Subject: New motor contactor for our starter range

Hello,

We build motor starters into control cabinets and need a three-pole contactor with a 24 V DC coil, one normally open and one normally closed auxiliary contact, and screw terminals. It switches motors up to 4 kW: 9 A, AC-3, at 400 V and 50 Hz, for half a million starts. We expect to use 1,000,000 a year. It is a mid-priced product, so cost matters, but not above reliability.

It clips on a 35 x 7.5 hat rail (IEC 60715), or goes on our plates with two M4 screws set diagonally, 35 mm apart across and 70 mm in height. Units stand in a row at 50 mm pitch. Height is 90 mm at most, and depth 110 mm from the plate when on the rail. Starters ship on their rails, so keep it under 550 g. A screwdriver must release it with less than 20 N.

The cabinet reaches 50 °C. The warm coil must still close the contactor at 85 % of its voltage, and may take 6 W at 24 V. Our controllers allow 60 V across it at switch-off. A 5 g knock must not close the poles. The normally closed contact must be open by 1 mm before the power contacts touch.

Terminals take one or two solid wires of 1 to 4 mm² and are tightened from the front. IEC 60947-4-1 applies, with 6 kV impulse, 5 kA fault current behind a 25 A fuse, and IP20 from the front. The fitter must see the switching state, but a stray finger must not push the contacts.

Our add-on blocks sit on the front or side and need 3.5 mm of motion. The front one has two sprung hooks that enter a 5 mm wide mouth and catch behind edges 1.2 mm thick.

Your factory moulds plastic and stamps metal. The assembly line is short of people, so nothing may need adjusting by hand.

Regards

---

**Fitting a magnet and three poles into 50 mm**

The pitch settles the layout. A coil that stays under 6 W comes out at about 38 mm in diameter, and three screw cells need about 38 mm across. Side by side that is 76 mm before any wall. One above the other, 56 mm of yoke and 72 mm of power terminals make 128 mm against 90. So I stack in depth: magnet at the back, poles in front of it, auxiliary and coil terminals at the front. The front tier is only 52.4 mm high, so the power screws, 30.6 mm above and below the axis, stay in reach of a screwdriver.

One sliding carrier, drawn by the magnet behind it, runs through the two front tiers. It carries the moving contacts and shows its tip in a front window.

**Breaking the current**

A single-break arm would need the whole contact gap in one place, plus a flexible lead. I want 6 mm of open gap per pole. With 1.2 mm of overtravel, a single break means a 7.2 mm stroke, which is hard on a small DC magnet. A bridge that breaks at both ends gets the 6 mm from two gaps of 3 mm, so the stroke is 4.2 mm.

The power bridges are copper, 1.2 mm thick, on fixed brass strips of the same thickness. The tightest section is where a 3.3 mm gas port pierces the 7.2 mm strip: (7.2 − 3.3) × 1.2 = 4.7 mm², or 1.9 A/mm² at 9 A. Silver-nickel tips are welded on. Each power spring has a rate of about 0.67 N/mm. It is compressed 2.7 mm at first touch and 3.9 mm at the end, so it gives 1.8 N and then 2.6 N. As the tips wear, the force falls back toward 1.8 N.

The normally closed bridge has 1.2 mm of spring travel, so it leaves its tips after 1.2 mm. When the power tips touch at 3 mm, it is open by 1.8 mm.

The power terminals are 9.7 mm wide at 14.3 mm pitch. That leaves 4.6 mm between bare metal, less than the 5.5 mm I take for 6 kV. Moulded barriers therefore stand between them. A floor separates poles from magnet, and a deck separates poles from auxiliaries. The carrier passes through both on narrow necks.

**A magnet that is light to start but hard to knock shut**

At rest the two return springs push forward with 2.75 N (2 × 0.26 N/mm × 5.3 mm), and the normally closed contact's spring takes 1.04 N of that back. This leaves 1.7 N. The plunger and its two armature plates weigh about 60 g, so 5 g on the steel alone is 2.9 N, and the springs can't hold it.

Stiffer springs are the obvious answer. But at 85 % voltage with the coil near 95 °C I have 430 ampere-turns, and I estimate only 2.7 N of pull in the open position. Springs that hold the knock would stop the contactor from starting. Instead, two ferrite magnets hold the rear armature toward a pair of thin inner yokes, and the coil current cancels that hold. The price is a coil with a polarity: wired the wrong way round, it may not close. Its terminals need polarity marks, which aren't in the model yet.

The winding has 2,950 turns of 0.224 mm wire. The mean turn is 82 mm, so 243 m of wire gives 108 Ω, 0.22 A and 5.3 W at 24 V. Twice the copper would save power, but adds about 85 g to a 480 g unit and breaks the mass limit. Where the poles touch, the springs ask 10.5 N and I estimate 15 N of pull. Both pull figures need testing. A 0.2 mm brass shim keeps the closed armature from sticking. A bought two-way 39 V suppressor diode lies across the coil terminals.

**Taking up the tolerances without hands**

Yokes, casing and terminal strips all add up in depth. Hard seats would leave either rattle or a shim to choose by hand. I put four EPDM pads of 6 x 4 x 4 mm behind the magnet and squeeze them to 3.2 mm. At about 2.5 MPa stiffness that is 96 mm² × 0.2 × 2.5 MPa = 48 N, which presses magnet, casing and power contacts against the power block.

Screws could hold the power block, but four per unit are four million a year to drive. Four moulded hooks do it instead. Each carries about 12 N on a 3.7 x 0.7 mm barb, some 5 MPa. That load is permanent, so creep of the hooks is an open risk. Their warm strength over the years has to be worked out and tested before release; if they yield, they must grow or give way to screws. They alone keep the 400 V block on its base, and square faces would not grip harder under load. So the faces are undercut by 8°, and the load draws each hook outward with 12 N × tan 8° = 1.7 N. To snap in, the block goes 0.1 mm past its seat, half of the 0.2 mm it has above the base. The slides that shape the faces must leave the mould aslant. The block is relieved by 10° above each hook to let them out, which the toolmaker has to check.

**Materials and tools**

At a million a year, every housing piece is injection moulded, with about 0.5° of draft on its deep faces. Base, power block and control block are PA6-GF30 V0, which suits snap hooks. Arc casing, carrier and bobbin are PBT-GF30 V0. The casing is two identical halves, one turned half round, so one tool makes both. The shield is clear PC, so the carrier's tip can be seen but not pushed. The side caps are acetal, so that their short legs can flex.

Strips and bridges come from progressive dies, with the M3.5 thread tapped in a collar drawn from the strip. The yokes are stamped and bent from DC01 steel, 3 mm outside and 1 mm inside. The plunger is cold headed with a spigot at each end. It has to be riveted in place, because 22 x 38 mm armatures can't pass a 12.4 mm bore. Screws with captive winged washers and the diode are bought.

**Order of assembly**

Tips are welded first, and bridges and springs go into the carrier. The bobbin gets its terminals, winding, tape and diode, then the plunger, which is riveted to armatures, shim and coupling leaf. Inner yokes, magnets and outer yokes follow. The carrier slides over the leaf, the return springs go in, and the casing halves snap round it. Fixed contacts are inserted and the coil links soldered. Latch and pads go into the base, then these works and the screws. Power block and control block snap on, then tag, label and side caps. The shield drops into its hinge at 160°; more than about 12° from there, its flatted pins can't pass the hooks.

**Check against the brief**

- Width is 45 mm, or 46.5 mm over the side caps, at 50 mm pitch: met. In a row, the open shield meets its left neighbour before its own stop, at about the angle at which it lifts off, so it can come loose there. A lost shield bares the carrier's tip, and on its upright hinge it stays wherever it is left, so the hooks must hold its pins at every angle and take them in with a snap: missed. The width of their mouths has to be worked out, and how tight a snap they bear is to be tried.
- Height is 77 mm, or 79.3 mm with the latch drawn, of 90 mm: met.
- Depth is 94 mm, plus 2.5 mm behind the base on the rail, so 96.5 mm of 110 mm: met.
- Mass is 480 g of 550 g: met.
- Rail and plate: the recess is 35.4 mm high and the M4 holes are 35 x 70 mm apart: met. The housing in front reaches 1 mm past the middle of the M4 screws, so they have to be driven at a slant. If a trial shows that they don't tighten so, the housing must be notched there.
- Release: the latch spring gives 9 N fully drawn, against 20 N. Met on the spring alone; friction is to be tested.
- Coil power is 5.3 W of 6 W at 24 V: met.
- Closing warm at 85 % voltage, the 5 g knock and the 60 V limit: to be tested. The magnets' hold has to be worked out first, as the springs fall 1.2 N short for the steel alone.
- The normally closed contact is open by 1.8 mm, against 1 mm, when the poles touch: met.
- Terminals open to 2.8 mm and a 4 mm² solid wire is 2.26 mm: met, with room for one wire each side of the screw.
- The state shows through the clear shield, which keeps fingers off the carrier's tip: met at the front while the shield is in its hinge. The carrier's side pegs lie only 0.3 mm deep in notches 5 mm high. A 12 mm finger dips 6 − √(6² − 2.5²) = 0.55 mm into such a notch and would reach them, so a cap closes each notch until a side block is fitted, at two more mouldings a unit. It stands 0.8 mm proud of the side, less than the (50 − 45) / 2 = 2.5 mm that clears the next unit's cap. With warm acetal at 2,000 MPa and a section of 0.34 mm⁴, a push of 50 N bends it by 50 × 5³ / (48 × 2,000 × 0.34) = 0.19 mm, and the carrier's 0.2 mm of side play can leave only 0.1 mm to a peg. The cap may then nudge the carrier sideways within its play, but can't push it along its stroke: met at the sides. A small screwdriver lifts the cap out at the 0.7 mm slit behind it.
- Add-on blocks get 4.2 mm of motion, against 3.5 mm, from two claws in the front window and pegs in the side notches: met. The claws leave a 5 mm mouth and have 1.2 mm edges: met. How the blocks' housings are held isn't shown; you need to send us those sizes.
- No adjustment by hand: no step calls for it, but the tolerances in depth still have to be added up against the pads' 0.8 mm squeeze and the 0.4 mm behind the yokes.
- Half a million AC-3 starts at 9 A, 6 kV, 5 kA behind the fuse, IP20, heating at 50 °C and the rest of IEC 60947-4-1: to be tested. The screw holes are 7.4 mm and smaller, against a 12 mm test finger.
- Cost: not costed, which must be done before release.

Three limits remain. The coil has only basic insulation from the mains, so its 24 V circuit can't count as safely separated. A breakdown could put mains on controls that people touch, so the coil circuit needs reinforced insulation: missed. Its longer paths have to be worked out and may cost width. The contactor does not clear faults itself and relies on the fuse. It is not sealed, and a worn unit is replaced whole.

The model below has neither the shield's snap hinge nor the coil's reinforced insulation. The first guards against an unmeant motor start and the second against a shock, so both hold up its release.

design.py (build123d, millimetres) builds the pieces and their assembly, and ends with product, the parts list, where each made piece names the folder of its shop programs. Its other words: bodies: what moves as one, the first standing still; joins: how the copies of a body hold; joints: a tree, each at 0 in the pose drawn; after: joints that move first; holds_by: the pair that keeps a setting, or hand, or load; stops: copies that meet at the end of a range; followers: pushed along until they touch; springs: their two ends; order: each copy with the way it comes from, and how far; show: about six seconds of the product at work; stands: false if it is held, hung or bolted down; mounted: what a wall, door or bench holds; pushed: stays until it is moved on; in_place: wound, tied or threaded where it sits; yearly: how many are made in a year; spec: the ratings, loads, sizes and flows of such a product; turn: leaves its place by turning; tools: tool points with their payload; harnesses: wires and cables with their ends, holds and runs, cut to length. Part 1 of 2:

FILE: design.py
"""Three-pole 9 A contactor with one NO and one NC auxiliary contact and a polarized 24 V DC magnet.

Housing sizes are given with x to the right, y up from the magnet's axis and z forward from the panel.
"""
import math

from build123d import *


HALF_W, AXIS_H = 22.5, 38.5
WALL, DRAFT, PLAY, SEAT_PLAY = 1.5, 0.5, 0.2, 0.1
GAP, WIPE = 3, 1.2  # contact gap and overtravel
STROKE = GAP + WIPE

# Base
TUB_Y, TUB_CROWN, TUB_Z = 30.2, 32.6, 48.5
FLANGE_Z, NICK_Y = (38, 43.5), -25
EAR_T = {1: 3, -1: 4}  # upper and lower fixing plate
FIX_X, FIX_Y, FIX_D = 17.5, 35, 4.5  # for M4
RAIL_Y, RAIL_Z, HOOK_Y, HOOK_Z = 17.7, 5, 15.7, 3.7  # IEC 60715 hat rail 35 x 7.5
GRIP = [(16.9, HOOK_Z), (18.1, HOOK_Z + 0.6), (18.1, HOOK_Z)]  # ramp on hooks and latch that wedges the rail's lips
PLATE_CORNER, PLATE_CROWN, EAR_ROOT = 33.7, 36.7, (12.5, 35.9)
TUB_X, TUB_FLOOR, RAIL_HOOK_X, CORING_Y = 20.5, 6.6, (8, 14), (19.5, 28.4)

PAD, PAD_X, PAD_Y, PAD_Z, PAD_LIFT = (6, 4, 4), 12.5, 21.5, 3.8, 0.4

# Rail latch
LATCH_X, WING_X, LATCH_TRAVEL = 5, 6.5, 2.5
LATCH_BACK, LATCH_ROOF, WING_Z = 0.2, 1.1, 1.8
LIP_Y, POST_Y, POST_X = (-27, -18.6), (-30.5, -28.5), 2.6
LATCH_SEAT, LATCH_SPRING_Z, LATCH_EYE, LATCH_TAIL = -19, 2.5, (-36.6, -33.5), -38.3

# Power block and poles
POWER_Y, POWER_Z, POWER_CELL_Z = 36, 70.5, 66.5
INNER_X, OPENING_Y = 20.9, 24.5
POLE_PITCH, POWER_SCREW_Y, POWER_HOLE = 14.3, 30.6, 7.4
POLES = (-POLE_PITCH, 0, POLE_PITCH)
BARRIERS, BARRIER_W, BARRIER_Z = (-POLE_PITCH / 2, POLE_PITCH / 2), 4.4, 50.2
SNAP_Y, SNAP_Z, SNAP_W, BARB, UNDERCUT = (31.4, 33.6), 31.5, 4.2, 0.7, 0.155
NOTCH_Y, NOTCH_Z, SLOT_Z = 2.5, 55.5, 67.5
MOUTH, MOUTH_Z, ENTRY_H, VENT_Z = (10.4, 14.6), 59.5, 6, 55
VENT_SLIT, VENT_PITCH, VENT_SLITS = (1, 3.6), 2, 4  # too narrow for a 1 mm2 wire
LABEL, LABEL_R, LABEL_Z = (12.5, 42.5, 0.1), 1.5, 63.7
CAP, CAP_Z, CAP_LIP = (7.9, 8, 0.8), 52.95, 21.85  # closes a side notch, and snaps in behind its lips

# Control block, shield and tag
CONTROL_Y, CONTROL_Z, CONTROL_CELL_Z = 26.2, 85.5, 82.5
NOSE_Y, NOSE_Z, LAND_Z, NOSE_INSIDE = 14.5, 93.5, 92.7, 90.3
AUX_PITCH, AUX_SCREW_Y, AUX_HOLE = 10.7, 19.6, 6.8
NO_X, NC_X, COIL_X = WAYS = [k * AUX_PITCH for k in (-0.5, 0.5, 1.5)]
WINDOW_X, WINDOW_Y, LUG_X, TIP_PLAY = 9.4, (-4, 1.5), (2.5, 6.5), 0.7
CORNER_X, CORNER_Z, SEAM_Y, SEAM_NICK_Z = 21.5, (79.5, 84), 13.3, 75
CATCH_BACK, CATCH_X, CATCH_Y, CATCH_Z = 19.45, 20.5, 4, (81.7, 86.7)
TAG_Y, TAG_T, TAG_LIP, PRY_Y = -7, 1, 0.65, -10.5
SHIELD_T, HINGE_X, BARREL_D, PIN_D, HINGE_END = 1.2, -20.5, 2.6, 1.6, -13
CLIPS, CLIP_W = (0.6, -5.8, -12.2), 1.2
SHIELD_OPEN, SHIELD_FITTED, PIN_FLAT, FLAT_SIDES = 186, 160, 0.3, (-1, 1, 1)  # the open shield's weight bears on the round sides of its pins
TAB_X, TAB_Y, TAB_Z, TAB_BEAD = (18.2, 19.4), (-12.8, -9.2), 84.7, 0.8
TAB_CREST, TAB_POINT, TAB_GATHER = TAB_Z - TAB_BEAD / math.tan(math.radians(55)), 2.2, 1.3

# Arc casing and carrier
FLOOR_Z, DECK_Z, ARC_VENTS, STEP_X, LEDGE = (52.5, 54), 69, (62, 65), 19.3, (2.3, 3.7)
CHAMBERS = ((-18.9, -8.8), (-5.5, 5.5), (8.8, 18.9))
ARC_WALL, AUX_WALL, SKIRT_Y = (14, 15.5), (10.1, 11.2), (26.7, 28.3)
LAP_T, LAP_Y = 1.1, 4
CLASP_X, CLASP_Y, CLASP_Z, CLASP_BARB = (10.9, 13.9), 9.5, (77, 78.2), 0.6
CARRIER_Y, COLUMN_W, NECK, SILL_T, HEAD_X, LINK_BAY = 3.75, 8.8, (6, 3.2), 1.2, 9.1, (12, 19.5)
CLAW_X, CLAW_Z, DRIVE_X, DRIVE_Z = 4.5, (89.5, 91.3), (20.1, 21.1), (52.9, 55.1)

# Contacts
POWER_T, POWER_SEAT, POWER_TONGUE, POWER_TIP, POWER_TIP_Y = 1.2, 59, 6, (4, 0.8), 9.2
SHANK_W, SHANK_Y, PORT_D, PORT_Y = 7.2, 20, 3.3, 23
AUX_T, AUX_SEAT, AUX_TONGUE, AUX_TIP, AUX_TIP_Y = 1, 75.3, 4.2, (3, 0.5), 7.8
POWER_BRIDGE = dict(t=1.2, waist=4.6, wide=6, reach=11.8)
AUX_BRIDGE = dict(t=0.6, waist=3.2, wide=4.4, reach=9.4)
POWER_SILL = FLOOR_Z[1] + POWER_T + 2 * POWER_TIP[1] + GAP
AUX_SILL = AUX_SEAT + AUX_T + 2 * AUX_TIP[1] + GAP
POWER_LINTEL, AUX_LINTEL = POWER_SILL + 6.5, AUX_SILL + 5.5
NC_FACE = AUX_LINTEL - WIPE
NC_SEAT = NC_FACE + 2 * AUX_TIP[1]
AUX_ROOF = NC_SEAT + AUX_T + SEAT_PLAY
LINK_X, LINK_Y, LINK_W, LINK_END = 19.8, 16.9, 2.4, 49

# Terminals for two wires of 1 to 4 mm2: M3.5 in a collar drawn from the strip; the clamp washer fills its cell
THREAD, PITCH, COLLAR, CORNER = 3.5, 0.6, {POWER_T: 1.2, AUX_T: 1.1}, 0.5
SCREW_L, WASHER, WASHER_BACK, WASHER_T, WASHER_DROP = 7, (8.7, 7.2), 5.7, 1, 0.5
CELL_W, CELL_REACH, HEAD_ROOM, FLAT_L, POWER_FLAT, AUX_FLAT = 9, 4, 7.5, 7.4, 9.7, 8.8
CLAMP_OPEN, CLAMP_BACK = 2.1, 0.7
CLAMP_H = CLAMP_OPEN + WASHER_DROP + WASHER_T
CLAMP_STOP = CLAMP_H + CLAMP_BACK - WASHER_DROP * (HEAD_ROOM - WASHER_BACK) / (WASHER[0] - WASHER_BACK)

# Magnet: hot, at 85 % of its voltage, it is reckoned to pull 2.7 N open and 15 N as the poles touch; the springs take 1.7 and 10.5 N
YOKE_T, YOKE_W, YOKE_Y, YOKE_Z, YOKE_TIP, YOKE_TAPER = 3, 33, 28, 41.5, 22, 12
YOKE_BACK, YOKE_NOTCH, YOKE_PILOT, YOKE_RIB = TUB_FLOOR + PAD_LIFT, 14.8, 4, (YOKE_W / 2 + 0.1, YOKE_W / 2 + WALL)
INNER_T, INNER_Y, INNER_REACH = 1, 19.5, 12
MAGNET, MAGNET_Z = (32, 14, YOKE_Y - YOKE_T - INNER_Y - INNER_T), 27.5
ARMATURE, ARMATURE_R, ARMATURE_T, SHIM_T = (22, 38), 3, 2.5, 0.2
REAR_FACE = YOKE_BACK + YOKE_T + STROKE + SHIM_T + ARMATURE_T  # the plunger's shoulders
FRONT_AIR, REAR_AIR = 0.5, 0.8  # the air that stays at the front armature when closed, and at the rear one when open
FRONT_FACE, INNER_Z = YOKE_Z + STROKE + FRONT_AIR, REAR_FACE + REAR_AIR
CARRIER_Z = FRONT_FACE + ARMATURE_T
PLUNGER_D, SPIGOT_D, RIVET_HOLE, RIVET_D, RIVET_H = 12, 6.4, 6.5, 8.4, 1
TUBE_D, COIL_D, TAPE_T, CHEEK_T, CHEEK_X, CHEEK_Y = 14.6, 37.8, 0.2, 1.2, TUB_X - PLAY, 19.1
BOBBIN_Z = (INNER_Z + INNER_T, YOKE_Z - YOKE_T)
COIL_Z, BORE_WAIST = (BOBBIN_Z[0] + CHEEK_T, BOBBIN_Z[1] - CHEEK_T), 31
LEAF_T, LEAF_LIFT = 0.3, 1.3
STEM_X, STEM_T, STEM_Z, SOCKET_Z, LEAD_D = 18.5, 0.3, 37.6, (39.2, 41), 0.8
RETURN_X, RETURN_PEG, LEAD_OUT, LEAD_SLOT = 14.6, 4.4, 20, 1.4

# Coil springs: wire, outside diameter, active coils, free length, fitted length
SPRINGS = {
    "Return spring": (0.4, 5.5, 6.5, 15.5, CARRIER_Z - BOBBIN_Z[1]),
    "Power spring": (0.35, 4, 4, 8, POWER_LINTEL - POWER_SILL - POWER_BRIDGE["t"]),
    "NO spring": (0.25, 3, 6, 7.5, AUX_LINTEL - AUX_SILL - AUX_BRIDGE["t"]),
    "NC spring": (0.25, 3, 6, 7.5, NC_FACE - AUX_SILL - AUX_BRIDGE["t"]),
    "Latch spring": (0.4, 2.6, 13, 12.7, LATCH_SEAT - POST_Y[1]),
}

UP, DOWN, FRONT, REAR = Vector(0, 1, 0), Vector(0, -1, 0), Vector(0, 0, 1), Vector(0, 0, -1)
ON_FLOOR = (Align.CENTER, Align.CENTER, Align.MIN)
CUT = Mode.SUBTRACT


def about(width, middle=0):
    return middle - width / 2, middle + width / 2


def both(half):
    return -half, half


def side(sign, span):
    return sorted(sign * v for v in span)


def symmetric(half):
    """A closed outline from its right half."""
    return [*half, *((-x, y) for x, y in reversed(half))]


def fixed_contact(t, steps, reach, riser=0, rise=0):
    """A terminal flat about its screw, and a tongue that may be cranked; steps: each width, and where it ends."""
    crank = [(-riser, 0), (-riser, rise)] if rise else []
    starts = [FLAT_L / 2, *(end for _, end in steps)]
    half = [(width / 2, y) for (width, end), start in zip(steps, starts) for y in (start, end)]
    return dict(t=t, radius=t - 0.2, corner=0.25, path=[(FLAT_L / 2, 0), *crank, (-reach, rise)], plan=symmetric(half[::-1]))


def coil_link(hand):
    """A terminal flat whose leg, relieved at its bend, runs back along the side wall to the coil."""
    half, end, leg, radius = AUX_FLAT / 2, FLAT_L / 2, LINK_X - COIL_X, 0.8
    neck, bend, tail = about(LINK_W, AUX_SCREW_Y - LINK_Y), leg - radius, CELL_REACH + 0.9
    plan = [(-end, -half), (tail, -half), (tail, bend - 0.5), (neck[1], bend - 0.5), (neck[1], leg + 2), (neck[0], leg + 2),
            (neck[0], bend), (neck[0] - AUX_T, bend), (neck[0] - AUX_T, half), (-end, half)]
    return dict(t=AUX_T, radius=radius, corner=0.4, plan=[(hand * x, y) for x, y in plan][::hand],
                path=[(-half, 0), (leg + AUX_T / 2, 0), (leg + AUX_T / 2, LINK_END - AUX_SEAT - AUX_T / 2)],
                unbent=(side(hand, (-end, neck[0] - AUX_T / 2)), both(half)))


# Bent strips: thickness, inside radius, (y, z) of the middle plane, and outline from above or width
POWER_REACH, AUX_REACH = POWER_SCREW_Y - POWER_TIP_Y + 2.7, AUX_SCREW_Y - AUX_TIP_Y + 1.8
POWER_STEPS = [(POWER_FLAT, -FLAT_L / 2), (SHANK_W, SHANK_Y - POWER_SCREW_Y), (POWER_TONGUE, -POWER_REACH)]
AUX_STEPS = [(AUX_FLAT, -FLAT_L / 2), (AUX_TONGUE, -AUX_REACH)]
POWER_CONTACT = fixed_contact(POWER_T, POWER_STEPS, POWER_REACH, 12.8, FLOOR_Z[1] - POWER_SEAT)
NO_CONTACT = fixed_contact(AUX_T, AUX_STEPS, AUX_REACH)
NC_CONTACT = fixed_contact(AUX_T, AUX_STEPS, AUX_REACH, 7.3, NC_SEAT - AUX_SEAT)
LINK_A1, LINK_A2 = coil_link(1), coil_link(-1)
GAS_PORT = [(0, PORT_Y - POWER_SCREW_Y)]
YOKE_LEG, YOKE_REACH = (YOKE_Z - YOKE_BACK - YOKE_T) / 2, YOKE_Y - YOKE_T / 2 - 0.1
OUTER_YOKE = dict(t=YOKE_T, radius=2, width=YOKE_W, path=[(-YOKE_LEG, YOKE_REACH), (-YOKE_LEG, 0), (YOKE_LEG, 0), (YOKE_LEG, YOKE_REACH)])
INNER_YOKE = dict(t=INNER_T, radius=0.6, width=YOKE_W, path=[(-INNER_REACH, 0), (INNER_T / 2, 0), (INNER_T / 2, 16.5)])
COUPLING_LEAF = dict(t=LEAF_T, radius=1.2, width=10,
                     path=[(-10.5, LEAF_LIFT), (-7, LEAF_LIFT), (-4.8, 0), (4.8, 0), (7, LEAF_LIFT), (10.5, LEAF_LIFT)])
# Along a coil terminal: barbs, a shoulder for the suppressor, tags for the winding's end, and a crank out to the coil link
STEM, STEM_CRANK = LINK_W / 2, LINK_X - STEM_X - STEM_T
STEM_BARB, STEM_SHOULDER = SOCKET_Z[0] - SEAT_PLAY - STEM_Z, SOCKET_Z[1] - STEM_Z
STEM_TAG, TAG_REACH = about(1, STEM_SHOULDER + 1.8), 3.5
COIL_TERMINAL = dict(t=STEM_T, radius=0.9, corner=0, path=[(0, 0), (7.5, 0), (10.7, STEM_CRANK), (14, STEM_CRANK)],
                     plan=symmetric([(STEM - 0.1, 0), (STEM + 0.3, STEM_BARB), (STEM, STEM_BARB), (STEM, STEM_SHOULDER),
                                     (STEM + 0.6, STEM_SHOULDER), (STEM + 0.6, STEM_TAG[0]), (TAG_REACH, STEM_TAG[0]),
                                     (TAG_REACH, STEM_TAG[1]), (STEM, STEM_TAG[1]), (STEM, 15)]))


def box(x, y, z, mode=Mode.ADD):
    """A block between three spans, too shallow to need draft."""
    with Locations((x[0], y[0], z[0])):
        return Box(x[1] - x[0], y[1] - y[0], z[1] - z[0], align=Align.MIN, mode=mode)


def boss(x, y, z, pull, mode=Mode.ADD):
    """A block drafted for steel that leaves along pull; the spans hold at its root."""
    low, high = (Vector(*corner) for corner in zip(x, y, z))
    size = high - low
    depth = abs(size.dot(pull))
    across = size.Y + size.Z - depth
    lean = depth * math.tan(math.radians(-DRAFT if mode == CUT else DRAFT))
    with Locations(Pos((low + high) / 2) * Rot(math.degrees(math.atan2(pull.Z, pull.Y)), 0, 0)):
        return Wedge(size.X, depth, across, lean, lean, size.X - lean, across - lean, mode=mode)


def pocket(x, y, z, pull):
    """A drafted hollow that opens along pull; the spans hold at its floor."""
    return boss(x, y, z, pull, CUT)


def pins(places, d, z, mode=Mode.ADD):
    with Locations(*((x, y, z[0]) for x, y in places)):
        Cylinder(d / 2, z[1] - z[0], align=ON_FLOOR, mode=mode)


def wedge(x, corners, mode=Mode.ADD):
    """A (y, z) outline extruded over a span of x."""
    with BuildSketch(Plane.YZ.offset(x[0])) as outline:
        Polygon(*corners, align=None)
    extrude(outline.sketch, x[1] - x[0], dir=(1, 0, 0), mode=mode)


def strip(t, radius, path, width=20, plan=None, corner=0, unbent=None):
    """Sheet bent along a path, with the underside of its flat on z = 0; unbent: the spans of what stays flat beside a bend."""
    with BuildSketch(Plane.YZ.shift_origin((0, 0, t / 2))) as section:
        with BuildLine():
            FilletPolyline(*path, radius=radius + t / 2) if len(path) > 2 else Line(*path)
        trace(line_width=t)
    extrude(section.sketch, width / 2, both=True)
    if unbent:
        box(*unbent, both(40), CUT)
        box(*unbent, (0, t))
    if plan:
        with BuildSketch() as outline:
            Polygon(*plan, align=None)
            if corner:
                fillet(outline.vertices(), corner)
        extrude(outline.sketch, 40, both=True, mode=Mode.INTERSECT)


def keeper_hole(x, s):
    pocket(about(SNAP_W + PLAY, x), side(s, (TUB_Y + PLAY, SNAP_Y[1])), (SNAP_Z - SEAT_PLAY, FLANGE_Z[1]), FRONT)
    inner, outer, z = SNAP_Y[1] - 0.4, SNAP_Y[1] + 2 * BARB + 0.4, SNAP_Z  # the keeper's face slopes as the hook's does
    wedge(about(SNAP_W, x), [(s * inner, z), (s * outer, z + 2 * UNDERCUT), (s * outer, z - 1), (s * inner, z - 1)], CUT)


def pad_well(x, s):
    pocket(about(PAD[0] + 1, x), about(PAD[1] + 1, s * PAD_Y), (PAD_Z, TUB_FLOOR), FRONT)


def make_base():
    with BuildPart() as base:
        box(both(HALF_W), both(TUB_Y), (0, TUB_Z - PLAY))
        box(both(HALF_W), both(POWER_Y), (FLANGE_Z[0] - 1, FLANGE_Z[1]))
        for s, t in EAR_T.items():  # bowed fixing plates, each with one ear
            with BuildSketch(Plane((0, 0, t), x_dir=(s, 0, 0), z_dir=FRONT)) as plate:
                with BuildLine():
                    ThreePointArc((-HALF_W, PLATE_CORNER), (0, PLATE_CROWN), EAR_ROOT)
                    Polyline(EAR_ROOT, (FIX_X - 3, AXIS_H), (FIX_X + 2, AXIS_H), (HALF_W, PLATE_CROWN),
                             (HALF_W, RAIL_Y), (-HALF_W, RAIL_Y), (-HALF_W, PLATE_CORNER))
                make_face()
                fillet(plate.vertices().group_by(Axis.Y)[-1], 3)
            extrude(amount=-t, taper=DRAFT)
            with BuildSketch():
                with Locations((s * FIX_X, s * FIX_Y)):
                    Circle(FIX_D / 2 + 0.05)
            extrude(amount=t, taper=DRAFT, mode=CUT)
            pocket(both(30), side(s, (TUB_Y, 40)), (t, FLANGE_Z[0]), UP * s)
            pocket(both(30), side(s, (TUB_Y, 40)), (FLANGE_Z[1] - PLAY, 50), FRONT)
        with BuildSketch(Plane.XY.offset(EAR_T[1] - PLAY)):  # bowed blend from the upper plate into the tub
            with BuildLine():
                bow = ThreePointArc((-TUB_X, TUB_Y), (0, TUB_CROWN), (TUB_X, TUB_Y))
                Line(bow @ 0, bow @ 1)
            make_face()
        extrude(amount=5, dir=(0, -0.6, 0.8))
        boss(both(HALF_W), both(40), (0, TUB_Z), REAR, Mode.INTERSECT)
        pocket(both(TUB_X), both(YOKE_Y + 0.1), (TUB_FLOOR, TUB_Z), FRONT)  # magnet tub
        pocket(both(DRIVE_X[1] + 0.35), both(NOTCH_Y), (CARRIER_Z - STROKE - 1, TUB_Z), FRONT)  # for the ends of the carrier
        pocket(both(30), both(RAIL_Y), (0, RAIL_Z), REAR)
        pocket(both(WING_X + PLAY), (-40, -10), (0, HOOK_Z + PLAY), REAR)  # latch channel and spring post
        box(both(WING_X + PLAY), (-40, -TUB_Y), (0, RAIL_Z), CUT)
        box(both(LATCH_X - 0.8), (-GRIP[1][0] - LATCH_TRAVEL - PLAY, 0), (0, RAIL_Z), CUT)
        box(both(POST_X), POST_Y, (LATCH_ROOF + PLAY, EAR_T[-1]))
        pocket(both(WING_X), CORING_Y, (0, RAIL_Z), REAR)
        for s in (1, -1):
            boss(side(s, YOKE_RIB), both(TUB_Y - 1), (TUB_FLOOR, INNER_Z - 1), FRONT)  # locates the yokes
            pocket(side(s, (20.6, 30)), (0, 20.4), (0, RAIL_Z), REAR)
            box(side(s, (20.6, 30)), about(1, NICK_Y), (0, 1), CUT)
            # rail hooks and latch lips, each moulded through a window in the floor
            wedge(side(s, RAIL_HOOK_X), [(HOOK_Y, HOOK_Z), (HOOK_Y, 2), (RAIL_Y, 0), (RAIL_Y + 1, 0), (RAIL_Y + 1, HOOK_Z)])
            pocket(side(s, RAIL_HOOK_X), (HOOK_Y, RAIL_Y), (HOOK_Z, TUB_FLOOR), FRONT)
            wedge(side(s, RAIL_HOOK_X), GRIP)
            box(side(s, (LATCH_X + PLAY, WING_X + 1)), LIP_Y, (0, WING_Z - PLAY))
            pocket(side(s, (LATCH_X + PLAY, WING_X + 0.3)), LIP_Y, (WING_Z - PLAY, TUB_FLOOR), FRONT)
            for x in ((-19.2, -8.5), (8.5, 19.2)):  # feet and flanges are cored out
                pocket(x, side(s, CORING_Y), (0, RAIL_Z), REAR)
            for x in ((-20.8, -11), both(3.3), (11, 20.8)):
                pocket(x, side(s, (TUB_Y + 0.3, POWER_Y - WALL)), (FLANGE_Z[0] + WALL, FLANGE_Z[1]), FRONT)
            for x in BARRIERS:  # keepers for the power block's hooks
                boss(about(SNAP_W + 4, x), side(s, (TUB_Y, SNAP_Y[1] + WALL)), (SNAP_Z - 0.03, FLANGE_Z[0] + 0.5), UP * s)
                keeper_hole(x, s)
            for x in both(PAD_X):  # wells in which the pads can bulge
                boss(about(PAD[0] + 4, x), side(s, (RAIL_Y + 1, PAD_Y + PAD[1])), (PAD_Z - WALL, RAIL_Z), REAR)
                pad_well(x, s)
    return base.part


def make_pad():
    with BuildPart() as pad:
        with BuildSketch():
            RectangleRounded(*PAD[:2], CORNER)
        extrude(amount=PAD[2])
    return pad.part


def make_rail_latch():
    with BuildPart() as latch:
        boss(both(LATCH_X), (LATCH_TAIL, -HOOK_Y), (LATCH_BACK, HOOK_Z), REAR)
        box(both(WING_X), (LIP_Y[0], -RAIL_Y), (WING_Z, HOOK_Z))
        wedge(both(LATCH_X), [(-HOOK_Y, HOOK_Z - 0.6), (-RAIL_Y - 0.2, 0), (-HOOK_Y, 0)], CUT)  # lead-in
        wedge(both(LATCH_X - 1), [(-y, z) for y, z in GRIP])
        box(both(1.45), (POST_Y[1], LATCH_SEAT), (LATCH_ROOF, HOOK_Z), CUT)  # spring pocket
        box(both(POST_X + PLAY), (-40, POST_Y[1] + LATCH_TRAVEL), (LATCH_ROOF, HOOK_Z), CUT)
        wedge(both(1.5), [(POST_Y[0], LATCH_ROOF), (POST_Y[0], LATCH_ROOF + 1), (POST_Y[0] - 2.5, LATCH_ROOF)])  # snaps past the post
        box(both(POST_X), LATCH_EYE, (0, HOOK_Z), CUT)  # screwdriver eye
        for s in (1, -1):  # slits make the barb's tongue a spring
            box(side(s, (1.5, POST_X)), (LATCH_EYE[1], POST_Y[1] + LATCH_TRAVEL), (0, HOOK_Z), CUT)
    return latch.part


def make_casing_half():
    """Two of these close round the carrier, and hold the fixed contacts.
    Arc gas leaves through the end wall's slots, the port in the power contact and the channel behind it."""
    step, edge, shelf = OPENING_Y - PLAY, POWER_SCREW_Y + FLAT_L / 2, TUB_Z + PLAY
    fin, aux_stop = POWER_SCREW_Y - CELL_REACH - PLAY, AUX_SCREW_Y - FLAT_L / 2 - SEAT_PLAY
    with BuildPart() as casing:
        boss(both(INNER_X - 0.1), (0, ARC_WALL[1]), (YOKE_Z, POWER_Z), UP)
        boss(both(STEP_X), (ARC_WALL[1], step), (YOKE_Z, POWER_Z - PLAY), UP)
        boss(both(STEP_X - PLAY), (step, fin), (YOKE_Z, POWER_CELL_Z - 0.4), UP)
        boss(both(STEP_X - 0.3), (fin, edge), (YOKE_Z + 0.1, POWER_SEAT), UP)
        boss(both(AUX_PITCH), (0, AUX_WALL[1]), (DECK_Z, AUX_ROOF + WALL), UP)
        pocket(both(25), (0, SKIRT_Y[0]), (30, FLOOR_Z[0] - PLAY), DOWN)
        pocket(both(25), (SKIRT_Y[1], edge), (30, shelf), UP)
        for x in BARRIERS:  # feet that the yokes bear on; grooves for the power block's barriers and hooks
            boss(about(2, x), (20, SKIRT_Y[0]), (YOKE_Z - 0.04, FLOOR_Z[0] + 0.5), DOWN)
            pocket(about(BARRIER_W + 0.3, x), (ARC_WALL[1], edge), (FLOOR_Z[1], DECK_Z - PLAY), UP)
            pocket(about(BARRIER_W + 0.3, x), (SKIRT_Y[1], edge), (BARRIER_Z - 0.3, POWER_SEAT), UP)
            pocket(about(BARRIER_W + 0.5, x), (TUB_Y + 0.5, edge), (TUB_Z, POWER_SEAT), UP)
        for x, chamber in zip(POLES, CHAMBERS):
            pocket(chamber, (0, ARC_WALL[0]), (FLOOR_Z[1], DECK_Z), DOWN)
            pocket(about(NECK[0] + 2 * PLAY, x), (0, NECK[1] / 2 + PLAY), (TUB_Z, POWER_SEAT if x else POWER_Z + 1), DOWN)
            pocket(about(POWER_TONGUE + PLAY, x), (ARC_WALL[1], edge), (FLOOR_Z[1], DECK_Z - PLAY), UP)
            pocket(about(POWER_TONGUE + PLAY, x), (SKIRT_Y[1], edge), (BARRIER_Z, POWER_SEAT), UP)
            pocket(about(SHANK_W + SEAT_PLAY, x), (SHANK_Y - SEAT_PLAY, fin), (POWER_SEAT, POWER_SEAT + POWER_T), UP)  # grooves hold the shank
            pocket(about(SHANK_W + PLAY, x), (step, fin), (POWER_SEAT + 0.5, POWER_CELL_Z), UP)
            box(about(POWER_TONGUE + PLAY, x), ARC_WALL, (FLOOR_Z[1], FLOOR_Z[1] + POWER_T + SEAT_PLAY), CUT)
            box(about(POWER_TIP[0] + PLAY, x), ARC_WALL, (FLOOR_Z[1], FLOOR_Z[1] + POWER_T + POWER_TIP[1] + PLAY), CUT)
            for z in ARC_VENTS:
                box(about(4, x), ARC_WALL, about(1, z), CUT)
        # between the poles, a tongue of each half lies in a groove of the other
        boss(about(LAP_T, BARRIERS[1]), (-LAP_Y, 0), (FLOOR_Z[1] - 0.4, DECK_Z + 0.4), DOWN)
        pocket(about(LAP_T + SEAT_PLAY, BARRIERS[0]), (0, LAP_Y + PLAY), (FLOOR_Z[1] - 0.45, DECK_Z + 0.45), DOWN)
        pocket(both(HEAD_X + PLAY), (0, CARRIER_Y + PLAY), (POWER_Z, NOSE_Z), DOWN)
        for s in (1, -1):
            pocket(side(s, (DRIVE_X[0] - 0.3, 25)), (0, NOTCH_Y), (TUB_Z, NOTCH_Z), DOWN)
            pocket(side(s, (0.8, HEAD_X + PLAY)), (0, AUX_WALL[0]), (POWER_Z, AUX_ROOF), DOWN)
            for z, tip in ((AUX_SEAT, AUX_TIP[1] + PLAY), (NC_SEAT, -AUX_TIP[1] - PLAY)):  # a slot for the strip, a notch for its tip
                box(about(AUX_TONGUE + SEAT_PLAY, s * NC_X), AUX_WALL, about(AUX_T + SEAT_PLAY, z + AUX_T / 2), CUT)
                box(about(AUX_TIP[0] + PLAY, s * NC_X), AUX_WALL, (z + tip, z + tip + AUX_T), CUT)
            pocket(side(s, LINK_BAY), (0, ARC_WALL[1]), (POWER_Z - PLAY, AUX_SEAT), DOWN)
            for t in (1, -1):  # ledges under the control terminals
                span, end = [t * x for x in LEDGE], AUX_SCREW_Y + FLAT_L / 2
                boss(side(s, [NC_X + x for x in span]), (AUX_WALL[1], end), (DECK_Z + 0.5, AUX_SEAT), UP)
                boss(side(s, [NC_X + x for x in span]), (AUX_WALL[1], aux_stop), (DECK_Z + 0.5, AUX_SEAT + AUX_T - PLAY), UP)
                boss(side(s, [min(COIL_X + x, CATCH_BACK) for x in span]), (ARC_WALL[1], end), (DECK_Z + 0.5, AUX_SEAT - SEAT_PLAY), UP)
            with BuildSketch(Plane.XZ):  # hook for the control block; its sloped face takes up the tolerances
                x, z = CATCH_X, CATCH_Z[0] + SEAT_PLAY
                hook = [(CATCH_BACK, DECK_Z + 0.5), (x, DECK_Z + 0.5), (x, z), (x + 0.7, z + PLAY), (x + 0.7, z + 0.8), (x - 0.3, z + 3), (CATCH_BACK, z + 3)]
                Polygon(*[(s * u, v) for u, v in hook][::s], align=None)
            extrude(amount=PLAY - CATCH_Y, taper=DRAFT)
        low, high = CLASP_Z  # an arm of each half snaps behind a rib of the other
        boss((HEAD_X + 1, CLASP_X[1]), (0, 6), (low, high), UP)
        boss(CLASP_X, (-CLASP_Y - 2, 0), (low, high), DOWN)
        wedge(about(2.6, sum(CLASP_X) / 2), [(-CLASP_Y, high - 0.3), (-CLASP_Y, high + CLASP_BARB), (-CLASP_Y - 0.6, high + CLASP_BARB), (-CLASP_Y - 2, high - 0.3)])
        boss((-CLASP_X[1], -HEAD_X - 1), (0, CLASP_Y - 0.05), (high, high + WALL), UP)
    return casing.part


def hollow_power_block():
    wall_y, inner, cell = POWER_Y - WALL, POWER_SCREW_Y - CELL_REACH, POLE_PITCH - BARRIER_W
    flat = POWER_SEAT + POWER_T
    pocket(both(INNER_X), both(OPENING_Y), (FLANGE_Z[1], POWER_Z), REAR)
    pocket(both(POLE_PITCH), both(SKIRT_Y[1] + PLAY), (FLANGE_Z[1], FLOOR_Z[1] + PLAY), REAR)
    pocket(both(CATCH_X + 0.8), both(CATCH_Y), (FLANGE_Z[1], POWER_Z), REAR)
    pocket(both(INNER_X + 0.3), both(wall_y + PLAY), (FLANGE_Z[1], BARRIER_Z), REAR)
    pocket(both(30), both(TUB_Y + 0.05), (FLANGE_Z[1], TUB_Z), REAR)
    pocket(both(30), both(NOTCH_Y), (TUB_Z, NOTCH_Z), REAR)  # side blocks reach the carrier here
    pocket(both(CAP_LIP), both(NOTCH_Y + 0.3), (TUB_Z, NOTCH_Z), REAR)  # leaves lips for the side caps
    for s in (1, -1):  # screw cells: one step holds the terminal flat down, the next stops the washer
        for x in POLES:
            pocket(about(cell, x), side(s, (20, wall_y)), (BARRIER_Z, flat), REAR)
            pocket(about(CELL_W, x), side(s, (inner, wall_y - 0.05)), (BARRIER_Z, flat + CLAMP_STOP), REAR)
            pocket(about(HEAD_ROOM, x), side(s, (inner + 0.05, wall_y - 0.1)), (BARRIER_Z, POWER_CELL_Z), REAR)
            for t in (1, -1):  # for the casing's fins
                pocket([x + u for u in side(t, (SHANK_W / 2 - 0.1, cell / 2))], side(s, (20, inner + 0.1)), (BARRIER_Z, POWER_CELL_Z), REAR)


def make_power_block():
    with BuildPart() as block:
        boss(both(HALF_W), both(POWER_Y), (FLANGE_Z[1], POWER_Z), FRONT)
        fillet(block.edges().group_by(Axis.Z)[-1], 0.3)
        hollow_power_block()
        for s in (1, -1):
            top = Plane((0, s * POWER_Y, 0), x_dir=(-s, 0, 0), z_dir=UP * s)
            pins([(x, s * POWER_SCREW_Y) for x in POLES], POWER_HOLE, (POWER_CELL_Z, POWER_Z), CUT)
            with BuildSketch(top) as mouth:
                with Locations(*((x, MOUTH_Z) for x in POLES)):
                    Rectangle(*MOUTH)
                fillet(mouth.vertices().group_by(Axis.Y)[-1], 4.5)
            extrude(amount=-0.45, mode=CUT)
            with BuildSketch(top) as entry:  # wire entry, and the vent behind it
                with Locations(*((x, POWER_SEAT + POWER_T + ENTRY_H / 2) for x in POLES)):
                    Rectangle(CELL_W - PLAY, ENTRY_H)
                fillet(entry.vertices().group_by(Axis.Y)[-1], 3.6)
                with Locations(*((x, VENT_Z) for x in POLES)), GridLocations(VENT_PITCH, 0, VENT_SLITS, 1):
                    Rectangle(*VENT_SLIT)
            extrude(amount=-2, mode=CUT)
            for x in BARRIERS:
                pocket(about(1.2, x), side(s, (TUB_Y, POWER_Y)), (BARRIER_Z + 1.3, SLOT_Z), UP * s)
                pocket(about(1.1, x), side(s, (CONTROL_Y, TUB_Y)), (FLOOR_Z[1] + WALL, SLOT_Z - 0.1), UP * s)
                y, z = SNAP_Y[1], SNAP_Z  # hooks into the base, with undercut faces
                boss(about(SNAP_W, x), side(s, SNAP_Y), (z - 3, BARRIER_Z), REAR)
                boss(about(SNAP_W, x), side(s, (SNAP_Y[0], POWER_Y - 1)), (FLANGE_Z[1], BARRIER_Z), REAR)
                wedge(about(SNAP_W - 0.5, x), [(s * (y - 0.4), z), (s * (y + BARB), z + UNDERCUT), (s * (y + BARB), z - 0.8), (s * (y - 0.4), z - 3)])
                z = FLANGE_Z[1]  # relief above the hook, so that its slide can leave aslant
                wedge(about(SNAP_W + 0.4, x), [(s * y, z), (s * (y + 4), z + 0.7), (s * (y + 4), z - 1), (s * y, z - 1)], CUT)
    return block.part


def hollow_control_block():
    flat, cell = AUX_SEAT + AUX_T, about(2 * CELL_REACH, AUX_SCREW_Y)
    seat = (POWER_Z, flat + PLAY)
    pocket(both(CATCH_X), both(NOSE_Y - WALL), (POWER_Z, NOSE_INSIDE), REAR)
    box(both(CATCH_X), (3, NOSE_Y - WALL), (NOSE_INSIDE, NOSE_Z - 2), CUT)
    for s in (1, -1):  # screw cells: the wall beside them holds the strips down, and a step stops the washer out of a finger's reach
        pocket(about(CELL_W, -COIL_X), side(s, (NOSE_Y + 0.5, CONTROL_Y - 2)), (POWER_Z, CONTROL_CELL_Z), REAR)
        for x in WAYS:
            pocket(about(CELL_W + SEAT_PLAY, x), side(s, (NOSE_Y if x == COIL_X else AUX_WALL[0], cell[1])), seat, REAR)
            pocket(about(CELL_W, x), side(s, cell), (POWER_Z, flat + CLAMP_STOP), REAR)
            pocket(about(HEAD_ROOM, x), about(HEAD_ROOM, s * AUX_SCREW_Y), (POWER_Z, CONTROL_CELL_Z), REAR)
        pocket((COIL_X, INNER_X + PLAY), about(LINK_W + 0.8, s * LINK_Y), seat, REAR)


def hinge_bore():
    with BuildSketch(Plane((HINGE_X, CLIPS[0] + CLIP_W / 2, LAND_Z), x_dir=(1, 0, 0), z_dir=DOWN)) as bore:
        Circle((PIN_D + PLAY) / 2)
    extrude(bore.sketch, 50, mode=CUT)


def make_control_block():
    wall_y, rebate = CONTROL_Y - WALL, LAND_Z - BARREL_D / 2 - PLAY
    with BuildPart() as block:
        boss(both(HALF_W), both(CONTROL_Y), (POWER_Z, NOSE_Z), FRONT)
        for s in (1, -1):
            pocket(both(30), side(s, (NOSE_Y, 30)), (CONTROL_Z, NOSE_Z), FRONT)
        fillet(block.edges().group_by(Axis.Z)[-1], 0.7)
        fillet([e for e in block.edges().filter_by_position(Axis.Z, CONTROL_Z - 0.1, CONTROL_Z + 0.1) if abs(e.center().Y) > wall_y], 0.5)
        hollow_control_block()
        for s in (1, -1):
            pins([(x, s * AUX_SCREW_Y) for x in WAYS], AUX_HOLE, (CONTROL_CELL_Z, CONTROL_Z), CUT)
            for x in WAYS:  # wire entries, with ribs between them
                box(about(CELL_W - PLAY, x), side(s, (AUX_SCREW_Y + FLAT_L / 2, 30)), (AUX_SEAT + AUX_T, CONTROL_CELL_Z), CUT)
            for x in (0, AUX_PITCH):
                wedge(about(1.4, x), [(s * (CONTROL_Y + 0.5), POWER_Z), (s * (CONTROL_Y - 0.2), POWER_Z), (s * (CONTROL_Y - 0.2), CONTROL_CELL_Z)])
            box(side(s, (20, 30)), both(CATCH_Y), CATCH_Z, CUT)
            for t in (1, -1):  # corner notches and side seams
                box(side(s, (CORNER_X, 30)), side(t, (wall_y - 0.3, 30)), CORNER_Z, CUT)
                box(side(s, (HALF_W - 0.35, 30)), about(0.3, t * SEAM_Y), (POWER_Z, CATCH_Z[1]), CUT)
                box(side(s, (HALF_W - 0.5, 30)), side(t, (SEAM_Y - 0.8, SEAM_Y)), about(1, SEAM_NICK_Z), CUT)
        box((HINGE_X + 3, 30), (-20, WINDOW_Y[1]), (LAND_Z, NOSE_Z), CUT)  # the shield's land
        box((-30, HINGE_X + 3), (HINGE_END, WINDOW_Y[1]), (LAND_Z, NOSE_Z), CUT)
        box((-30, HINGE_X + BARREL_D / 2 + 0.15), (HINGE_END, WINDOW_Y[1]), (rebate, NOSE_Z), CUT)
        for y, s in zip(CLIPS, FLAT_SIDES):  # hooks that the flats of the shield's pins pass only at the angle at which it is fitted
            box(about(3.5, HINGE_X), about(CLIP_W, y), about(3, LAND_Z - 0.1))
            box([HINGE_X + x for x in side(s, (-PIN_FLAT - 0.15, PIN_D / 2 + 0.05))], about(CLIP_W, y), (LAND_Z, LAND_Z + 2), CUT)
        hinge_bore()
        box(both(WINDOW_X), WINDOW_Y, (NOSE_INSIDE, NOSE_Z), CUT)
        box((TAB_X[0], CATCH_X), (TAB_Y[0] - PLAY, TAB_Y[1] + PLAY), (NOSE_INSIDE, NOSE_Z), CUT)
        boss((TAB_X[0] - WALL, TAB_X[0]), (-NOSE_Y + 1, TAB_Y[1]), (TAB_Z, NOSE_INSIDE), REAR)  # the shield catches behind this
        with BuildSketch(Plane.XZ.offset(-TAG_Y)):  # dovetail for the tag
            Polygon(*symmetric([(WINDOW_X + TAG_LIP, LAND_Z - TAG_T), (WINDOW_X, LAND_Z)]), align=None)
        extrude(amount=10, mode=CUT)
        pins([(WINDOW_X + 0.6, PRY_Y)], 1.8, (LAND_Z - TAG_T, NOSE_Z), CUT)  # the tag is prised out here
        box(both(1.7), (PRY_Y - 1.1, PRY_Y + 1.4), (LAND_Z - TAG_T - 0.5, NOSE_Z), CUT)  # blind dent for the tag's barb
    return block.part


def make_shield():
    """Built about its hinge."""
    top, face = WINDOW_Y[1] - PLAY, BARREL_D / 2
    with BuildPart() as shield:
        with BuildSketch(Plane.XY.offset(face)) as pane:
            right = HALF_W - HINGE_X
            Polygon((0, top), (0, HINGE_END + PLAY), (3.2, HINGE_END + PLAY), (3.2, -NOSE_Y), (right, -NOSE_Y), (right, top), align=None)
            fillet(pane.vertices().group_by(Axis.X)[-1], 0.6)
            with Locations((COIL_X - HINGE_X, -18)):  # finger notch
                Circle(5.5, mode=CUT)
        extrude(amount=-SHIELD_T)
        with BuildSketch(Plane.XZ.offset(-top)):
            Circle(face)
        extrude(amount=top - HINGE_END - PLAY)
        for y in CLIPS:
            box((-2, 2.3), about(CLIP_W + 2 * PLAY, y), both(2), CUT)
        with BuildSketch(Plane.XZ.offset(-top)):
            Circle(PIN_D / 2)
        extrude(amount=top - HINGE_END - PLAY)
        for y, s in zip(CLIPS, FLAT_SIDES):
            with Locations(Rot(0, SHIELD_FITTED - 180, 0)):
                box(side(s, (PIN_FLAT, 1)), about(CLIP_W + 2 * PLAY, y), both(1), CUT)
        x, crest = TAB_X[0] - HINGE_X, TAB_CREST - LAND_Z  # spring catch of about 5 N; its point finds the slot
        tip = crest - TAB_POINT
        with BuildSketch(Plane.XZ.offset(-TAB_Y[1])):
            Polygon((x, face), (x, TAB_Z - LAND_Z), (x - TAB_BEAD, crest), (x, tip), (x + 0.8, tip), (x + 1.1, crest), (TAB_X[1] - HINGE_X, face), align=None)
        extrude(amount=TAB_Y[1] - TAB_Y[0])
        for y, s in zip(TAB_Y, (1, -1)):
            wedge(about(4, x), [(y, crest), (y, tip), (y + s * TAB_GATHER, tip)], CUT)
    return shield.part


def make_marker_tag():
    with BuildPart() as tag:
        with BuildSketch(Plane.XZ.offset(NOSE_Y)):  # slides up into its dovetail
            Polygon(*symmetric([(WINDOW_X + TAG_LIP - 0.1, 0), (WINDOW_X - 0.15, TAG_T)]), align=None)
        extrude(amount=0.4 - TAG_Y - NOSE_Y)
        wedge(both(1.5), [(PRY_Y - 1, 0), (PRY_Y - 0.9, -0.45), (PRY_Y - 0.3, -0.45), (PRY_Y + 1, 0)])  # barb; the tag bows over it
    return tag.part


def make_label():
    with BuildPart() as label:
        with BuildSketch():
            RectangleRounded(*LABEL[:2], LABEL_R)
        extrude(amount=LABEL[2])
    return label.part


def make_side_cap():
    """Its legs pass beside the carrier's peg."""
    y, legs = NOTCH_Y - SEAT_PLAY, (TUB_Z + 0.7 - CAP_Z, NOTCH_Z - PLAY - CAP_Z)
    with BuildPart() as cap:
        with BuildSketch():
            RectangleRounded(*CAP[:2], CORNER)
        extrude(amount=CAP[2])
        for s in (1, -1):
            wedge(legs, [(s * (y - 0.6), 0.1), (s * y, 0.1), (s * y, -0.5), (s * (y + 0.3), -0.7),
                         (s * (y + 0.3), -0.8), (s * y, -1.1), (s * (y - 0.6), -1.1)])
    return cap.part


def make_carrier():
    """Three pole frames on a cross bar."""
    head, half, neck = AUX_LINTEL + WALL, (0, CARRIER_Y), (0, NECK[1] / 2)
    windows = [(x, POWER_SILL, POWER_LINTEL, POWER_BRIDGE) for x in POLES] + [(NO_X, AUX_SILL, AUX_LINTEL, AUX_BRIDGE), (NC_X, AUX_LINTEL, AUX_SILL, AUX_BRIDGE)]
    with BuildPart() as carrier:
        boss(both(INNER_X - 0.4), half, (CARRIER_Z, FLOOR_Z[0]), UP)
        for x in POLES:
            boss(about(NECK[0], x), neck, (FLOOR_Z[0] - 1, POWER_SILL if x else AUX_SILL), UP)
            boss(about(COLUMN_W, x), half, (POWER_SILL - SILL_T, POWER_LINTEL + WALL), UP)
        boss(both(HEAD_X), half, (AUX_SILL - WALL, head), UP)
        for s in (1, -1):  # pegs in the side notches drive a side block or an interlock
            boss(side(s, DRIVE_X), (0, NOTCH_Y - 0.4), (CARRIER_Z, DRIVE_Z[1]), UP)
            boss(side(s, (DRIVE_X[0], HALF_W - 0.4)), (0, NOTCH_Y - 1), DRIVE_Z, UP)
        pocket(both(1.3), (0.5, CARRIER_Y), (AUX_SILL, AUX_LINTEL), UP)
        pocket(both(8), half, (FRONT_FACE, CARRIER_Z + 2), UP)  # T-slot for the coupling leaf
        pocket(both(10.7), half, (CARRIER_Z + LEAF_LIFT, CARRIER_Z + LEAF_LIFT + 1), UP)
        for x, sill, lintel, bridge in windows:  # a bridge enters at the wide end and is guided by its waist
            guide = sill + math.copysign(bridge["t"] + WIPE + 0.5, lintel - sill)
            pocket(about(bridge["waist"] + 2 * PLAY, x), half, sorted((sill, lintel)), UP)
            pocket(about(bridge["wide"] + 2 * PLAY, x), half, sorted((guide, lintel)), UP)
        mirror(about=Plane.XZ)
        for x, _, lintel, bridge in windows:  # spring pegs
            pins([(x, 0)], bridge["waist"] - 1.5 * bridge["t"], about(1.6, lintel))
        pins([(-RETURN_X, 0), (RETURN_X, 0)], RETURN_PEG, about(2, CARRIER_Z))
        tip = (WINDOW_Y[0] + TIP_PLAY, WINDOW_Y[1] - TIP_PLAY)
        for y, pull in (((tip[0], 0), DOWN), ((0, tip[1]), UP)):  # shows the state; its two claws pull the slider of a clip-on block
            boss(both(WINDOW_X - TIP_PLAY), y, (head - 1, CLAW_Z[1]), pull)
            for s in (1, -1):
                boss(side(s, LUG_X), y, (head, LAND_Z - PLAY), pull)
            pocket(both(CLAW_X), y, CLAW_Z, pull)
    return carrier.part


def make_terminal(sizes, ports=()):
    """A fixed contact or coil link, with its tapped collar."""
    with BuildPart() as terminal:
        strip(**sizes)
        pins([(0, 0)], THREAD + sizes["t"], (-COLLAR[sizes["t"]], 0))
        Hole(THREAD / 2)
        for port in ports:
            with Locations(port):
                Hole(PORT_D / 2)
    return terminal.part


def bridge_outline(t, waist, wide, reach):
    neck = CARRIER_Y + 0.05
    end = [(waist / 2, neck), (wide / 2, neck + 0.5), (wide / 2, reach)]
    return symmetric([*((x, -y) for x, y in reversed(end)), *end])


def make_bridge(t, waist, wide, reach):
    with BuildPart() as bridge:
        with BuildSketch() as outline:
            Polygon(*bridge_outline(t, waist, wide, reach), align=None)
            fillet(outline.vertices(), CORNER)
        extrude(amount=t)
        pins([(0, 0)], waist - 1.5 * t, (t, 1.5 * t))  # half-sheared spring boss
        pins([(0, 0)], waist - 1.5 * t, (0, t / 2), CUT)
    return bridge.part


def make_tip(d, h):
    with BuildPart() as tip:
        Cylinder(d / 2, h, align=ON_FLOOR)
        chamfer(tip.edges().sort_by(Axis.Z)[-1], 0.15)
    return tip.part


def make_coil_terminal():
    with BuildPart() as terminal:
        strip(**COIL_TERMINAL)
    return terminal.part


def make_coupling_leaf():
    with BuildPart() as leaf:
        strip(**COUPLING_LEAF)
        Hole(RIVET_HOLE / 2)
    return leaf.part


def make_inner_yoke():
    with BuildPart() as yoke:
        strip(**INNER_YOKE)
    return yoke.part


def make_outer_yoke():
    end = YOKE_REACH + YOKE_T / 2
    with BuildPart() as yoke:
        strip(**OUTER_YOKE)
        Hole(YOKE_PILOT / 2)
        with BuildSketch(Plane.XZ):
            Polygon((YOKE_W / 2, end - YOKE_TAPER), (YOKE_W / 2, end), (YOKE_TIP / 2, end), align=None)
            mirror(about=Plane.YZ)
            with Locations((0, end)):
                Circle(YOKE_NOTCH / 2)
        extrude(amount=20, both=True, mode=CUT)
    return yoke.part


def make_magnet():  # magnetised through its thickness, like poles inward
    with BuildPart() as magnet:
        Box(*MAGNET, align=ON_FLOOR)
        chamfer(magnet.edges().filter_by(Axis.Z), 0.5)
    return magnet.part


def make_armature(t):  # also the shim
    with BuildPart() as plate:
        with BuildSketch():
            RectangleRounded(*ARMATURE, ARMATURE_R)
            Circle(RIVET_HOLE / 2, mode=CUT)
        extrude(amount=t)
    return plate.part


PLUNGER_L = FRONT_FACE - REAR_FACE
SPIGOTS = (-ARMATURE_T - SHIM_T, PLUNGER_L + ARMATURE_T + LEAF_T)


def make_plunger():  # as riveted
    with BuildPart() as plunger:
        Cylinder(PLUNGER_D / 2, PLUNGER_L, align=ON_FLOOR)
        pins([(0, 0)], SPIGOT_D, SPIGOTS)
        pins([(0, 0)], RIVET_D, (SPIGOTS[0] - RIVET_H, SPIGOTS[0]))
        pins([(0, 0)], RIVET_D, (SPIGOTS[1], SPIGOTS[1] + RIVET_H))
    return plunger.part


def winding_room(s):
    """Half of the room between the cheeks, and the recess that hides a terminal's barbs from the wire."""
    pocket(both(25), side(s, (0, 60)), COIL_Z, UP * s)
    pocket(about(1.3, STEM_X + STEM_T / 2), side(s, (LINK_Y - STEM - 0.5, 60)), (COIL_Z[1] - 1, SOCKET_Z[0]), UP * s)


def make_bobbin():
    with BuildPart() as bobbin:
        box(both(CHEEK_X), both(CHEEK_Y), BOBBIN_Z)
        for s, start in ((1, TUBE_D / 2), (-1, COIL_D / 2 - 3)):  # slots lead the winding's start and finish out through the front cheek
            with Locations(Rot(0, 0, s * LEAD_OUT)):
                box((start, 25), about(LEAD_SLOT), (COIL_Z[1], BOBBIN_Z[1]), CUT)
        for s in (1, -1):
            box((STEM_X - 1.7, CHEEK_X), side(s, (LINK_Y - STEM - 1.7, CHEEK_Y)), (COIL_Z[1], SOCKET_Z[1]))
            box((STEM_X, STEM_X + STEM_T), about(LINK_W, s * LINK_Y), (COIL_Z[1], SOCKET_Z[1]), CUT)
            winding_room(s)
            box(side(s, YOKE_RIB), both(CHEEK_Y), (INNER_Z, BOBBIN_Z[0]))  # locates the inner yokes
            # stands on the outer yokes, and keeps the rear armature square
            boss(about(1.4, s * (ARMATURE[0] / 2 + 1.3)), both(INNER_Y - INNER_REACH - PLAY), (YOKE_BACK + YOKE_T + SEAT_PLAY, BOBBIN_Z[0]), REAR)
            box((STEM_X - 0.7, STEM_X + STEM_T), about(1.5, s * 3.7), (BOBBIN_Z[1], SOCKET_Z[1] + LEAD_D))  # backs the suppressor's lead
        pins([(0, 0)], TUBE_D, (BOBBIN_Z[0], YOKE_Z - PLAY))
        pins([(-RETURN_X, 0), (RETURN_X, 0)], RETURN_PEG, (BOBBIN_Z[1], BOBBIN_Z[1] + 1.5))
        with BuildSketch(Plane.XY.offset(BORE_WAIST)):  # the bore is drafted both ways, so that the plunger rides on no edge
            Circle(PLUNGER_D / 2 + PLAY)
        extrude(amount=BORE_WAIST - INNER_Z, both=True, taper=-DRAFT, mode=CUT)
    return bobbin.part


def make_tube(outer, inner, length):
    """The room that the winding, its tape or a coil spring fills."""
    with BuildPart() as tube:
        with BuildSketch():
            Circle(outer / 2)
            Circle(inner / 2, mode=CUT)
        extrude(amount=length)
    return tube.part


def make_winding():
    return make_tube(COIL_D, TUBE_D, COIL_Z[1] - COIL_Z[0])


def make_coil_tape():
    return make_tube(COIL_D + 2 * TAPE_T, COIL_D, COIL_Z[1] - COIL_Z[0])


def make_spring(name):
    wire, outer, _, _, fitted = SPRINGS[name]
    return make_tube(outer, outer - 2 * wire, fitted)


def make_suppressor():  # DO-41
    with BuildPart() as diode:
        Cylinder(LEAD_D / 2, 2 * LINK_Y + LINK_W)
        pins([(0, 0)], 2.6, both(2.5))
    return diode.part


def make_screw():
    with BuildPart() as screw:
        Cylinder(3.2, 2.4, align=ON_FLOOR)
        fillet(screw.edges().sort_by(Axis.Z)[-1], 1)
        pins([(0, 0)], 2.8, (-SCREW_L, 0))
        pins([(0, 0)], THREAD, (-SCREW_L, -WASHER_T - 0.1))
        box(both(4), both(0.45), (1.5, 3), CUT)
        for plane in (Plane.XZ, Plane.YZ):  # No. 2 cross recess
            with BuildSketch(plane):
                Polygon(*symmetric([(0.6, 0.4), (2.2, 2.4)]), align=None)
            extrude(amount=0.45, both=True, mode=CUT)
        with Locations((0, 0, 0.4)):
            Cone(0.4, 1.2, 2, align=ON_FLOOR, mode=CUT)
    return screw.part


def make_clamp_washer():  # its wings slope down, and draw the wire toward the screw
    edge, wing = WASHER[0] / 2, WASHER_BACK / 2
    with BuildPart() as washer:
        with BuildSketch(Plane.XZ):
            Polygon(*symmetric([(wing, -WASHER_T), (edge, -WASHER_T - WASHER_DROP), (edge, -WASHER_DROP), (wing, 0)]), align=None)
        extrude(amount=WASHER[1] / 2, both=True)
        Hole(1.5)
    return washer.part


UPRIGHT = Pos(0, 0, AXIS_H) * Rot(90, 0, 0)
FLIP = Rot(0, 180, 0)
# Each terminal: where its screw sits, and the cover that stops its washer
CLAMPS = [dict(screw=(x, s * y, flat + CLAMP_H), cover=cover)
          for row, y, flat, cover in ((POLES, POWER_SCREW_Y, POWER_SEAT + POWER_T, "Power block-1"), (WAYS, AUX_SCREW_Y, AUX_SEAT + AUX_T, "Control block-1"))
          for x in row for s in (1, -1)]


def at(x, y, z):
    return UPRIGHT * Pos(x, y, z)


def pair(x, y, z):
    """The upper place, and the lower one turned half round."""
    return at(x, y, z), at(x, -y, z) * Rot(0, 0, 180)

if __name__ == "__main__":
    casing, power_contact = make_casing_half(), make_terminal(POWER_CONTACT, GAS_PORT)
    no_contact, nc_contact = make_terminal(NO_CONTACT), make_terminal(NC_CONTACT)
    power_bridge, aux_bridge = make_bridge(**POWER_BRIDGE), make_bridge(**AUX_BRIDGE)
    power_tip, aux_tip = make_tip(*POWER_TIP), make_tip(*AUX_TIP)
    outer_yoke, inner_yoke, magnet = make_outer_yoke(), make_inner_yoke(), make_magnet()
    armature, coil_terminal = make_armature(ARMATURE_T), make_coil_terminal()
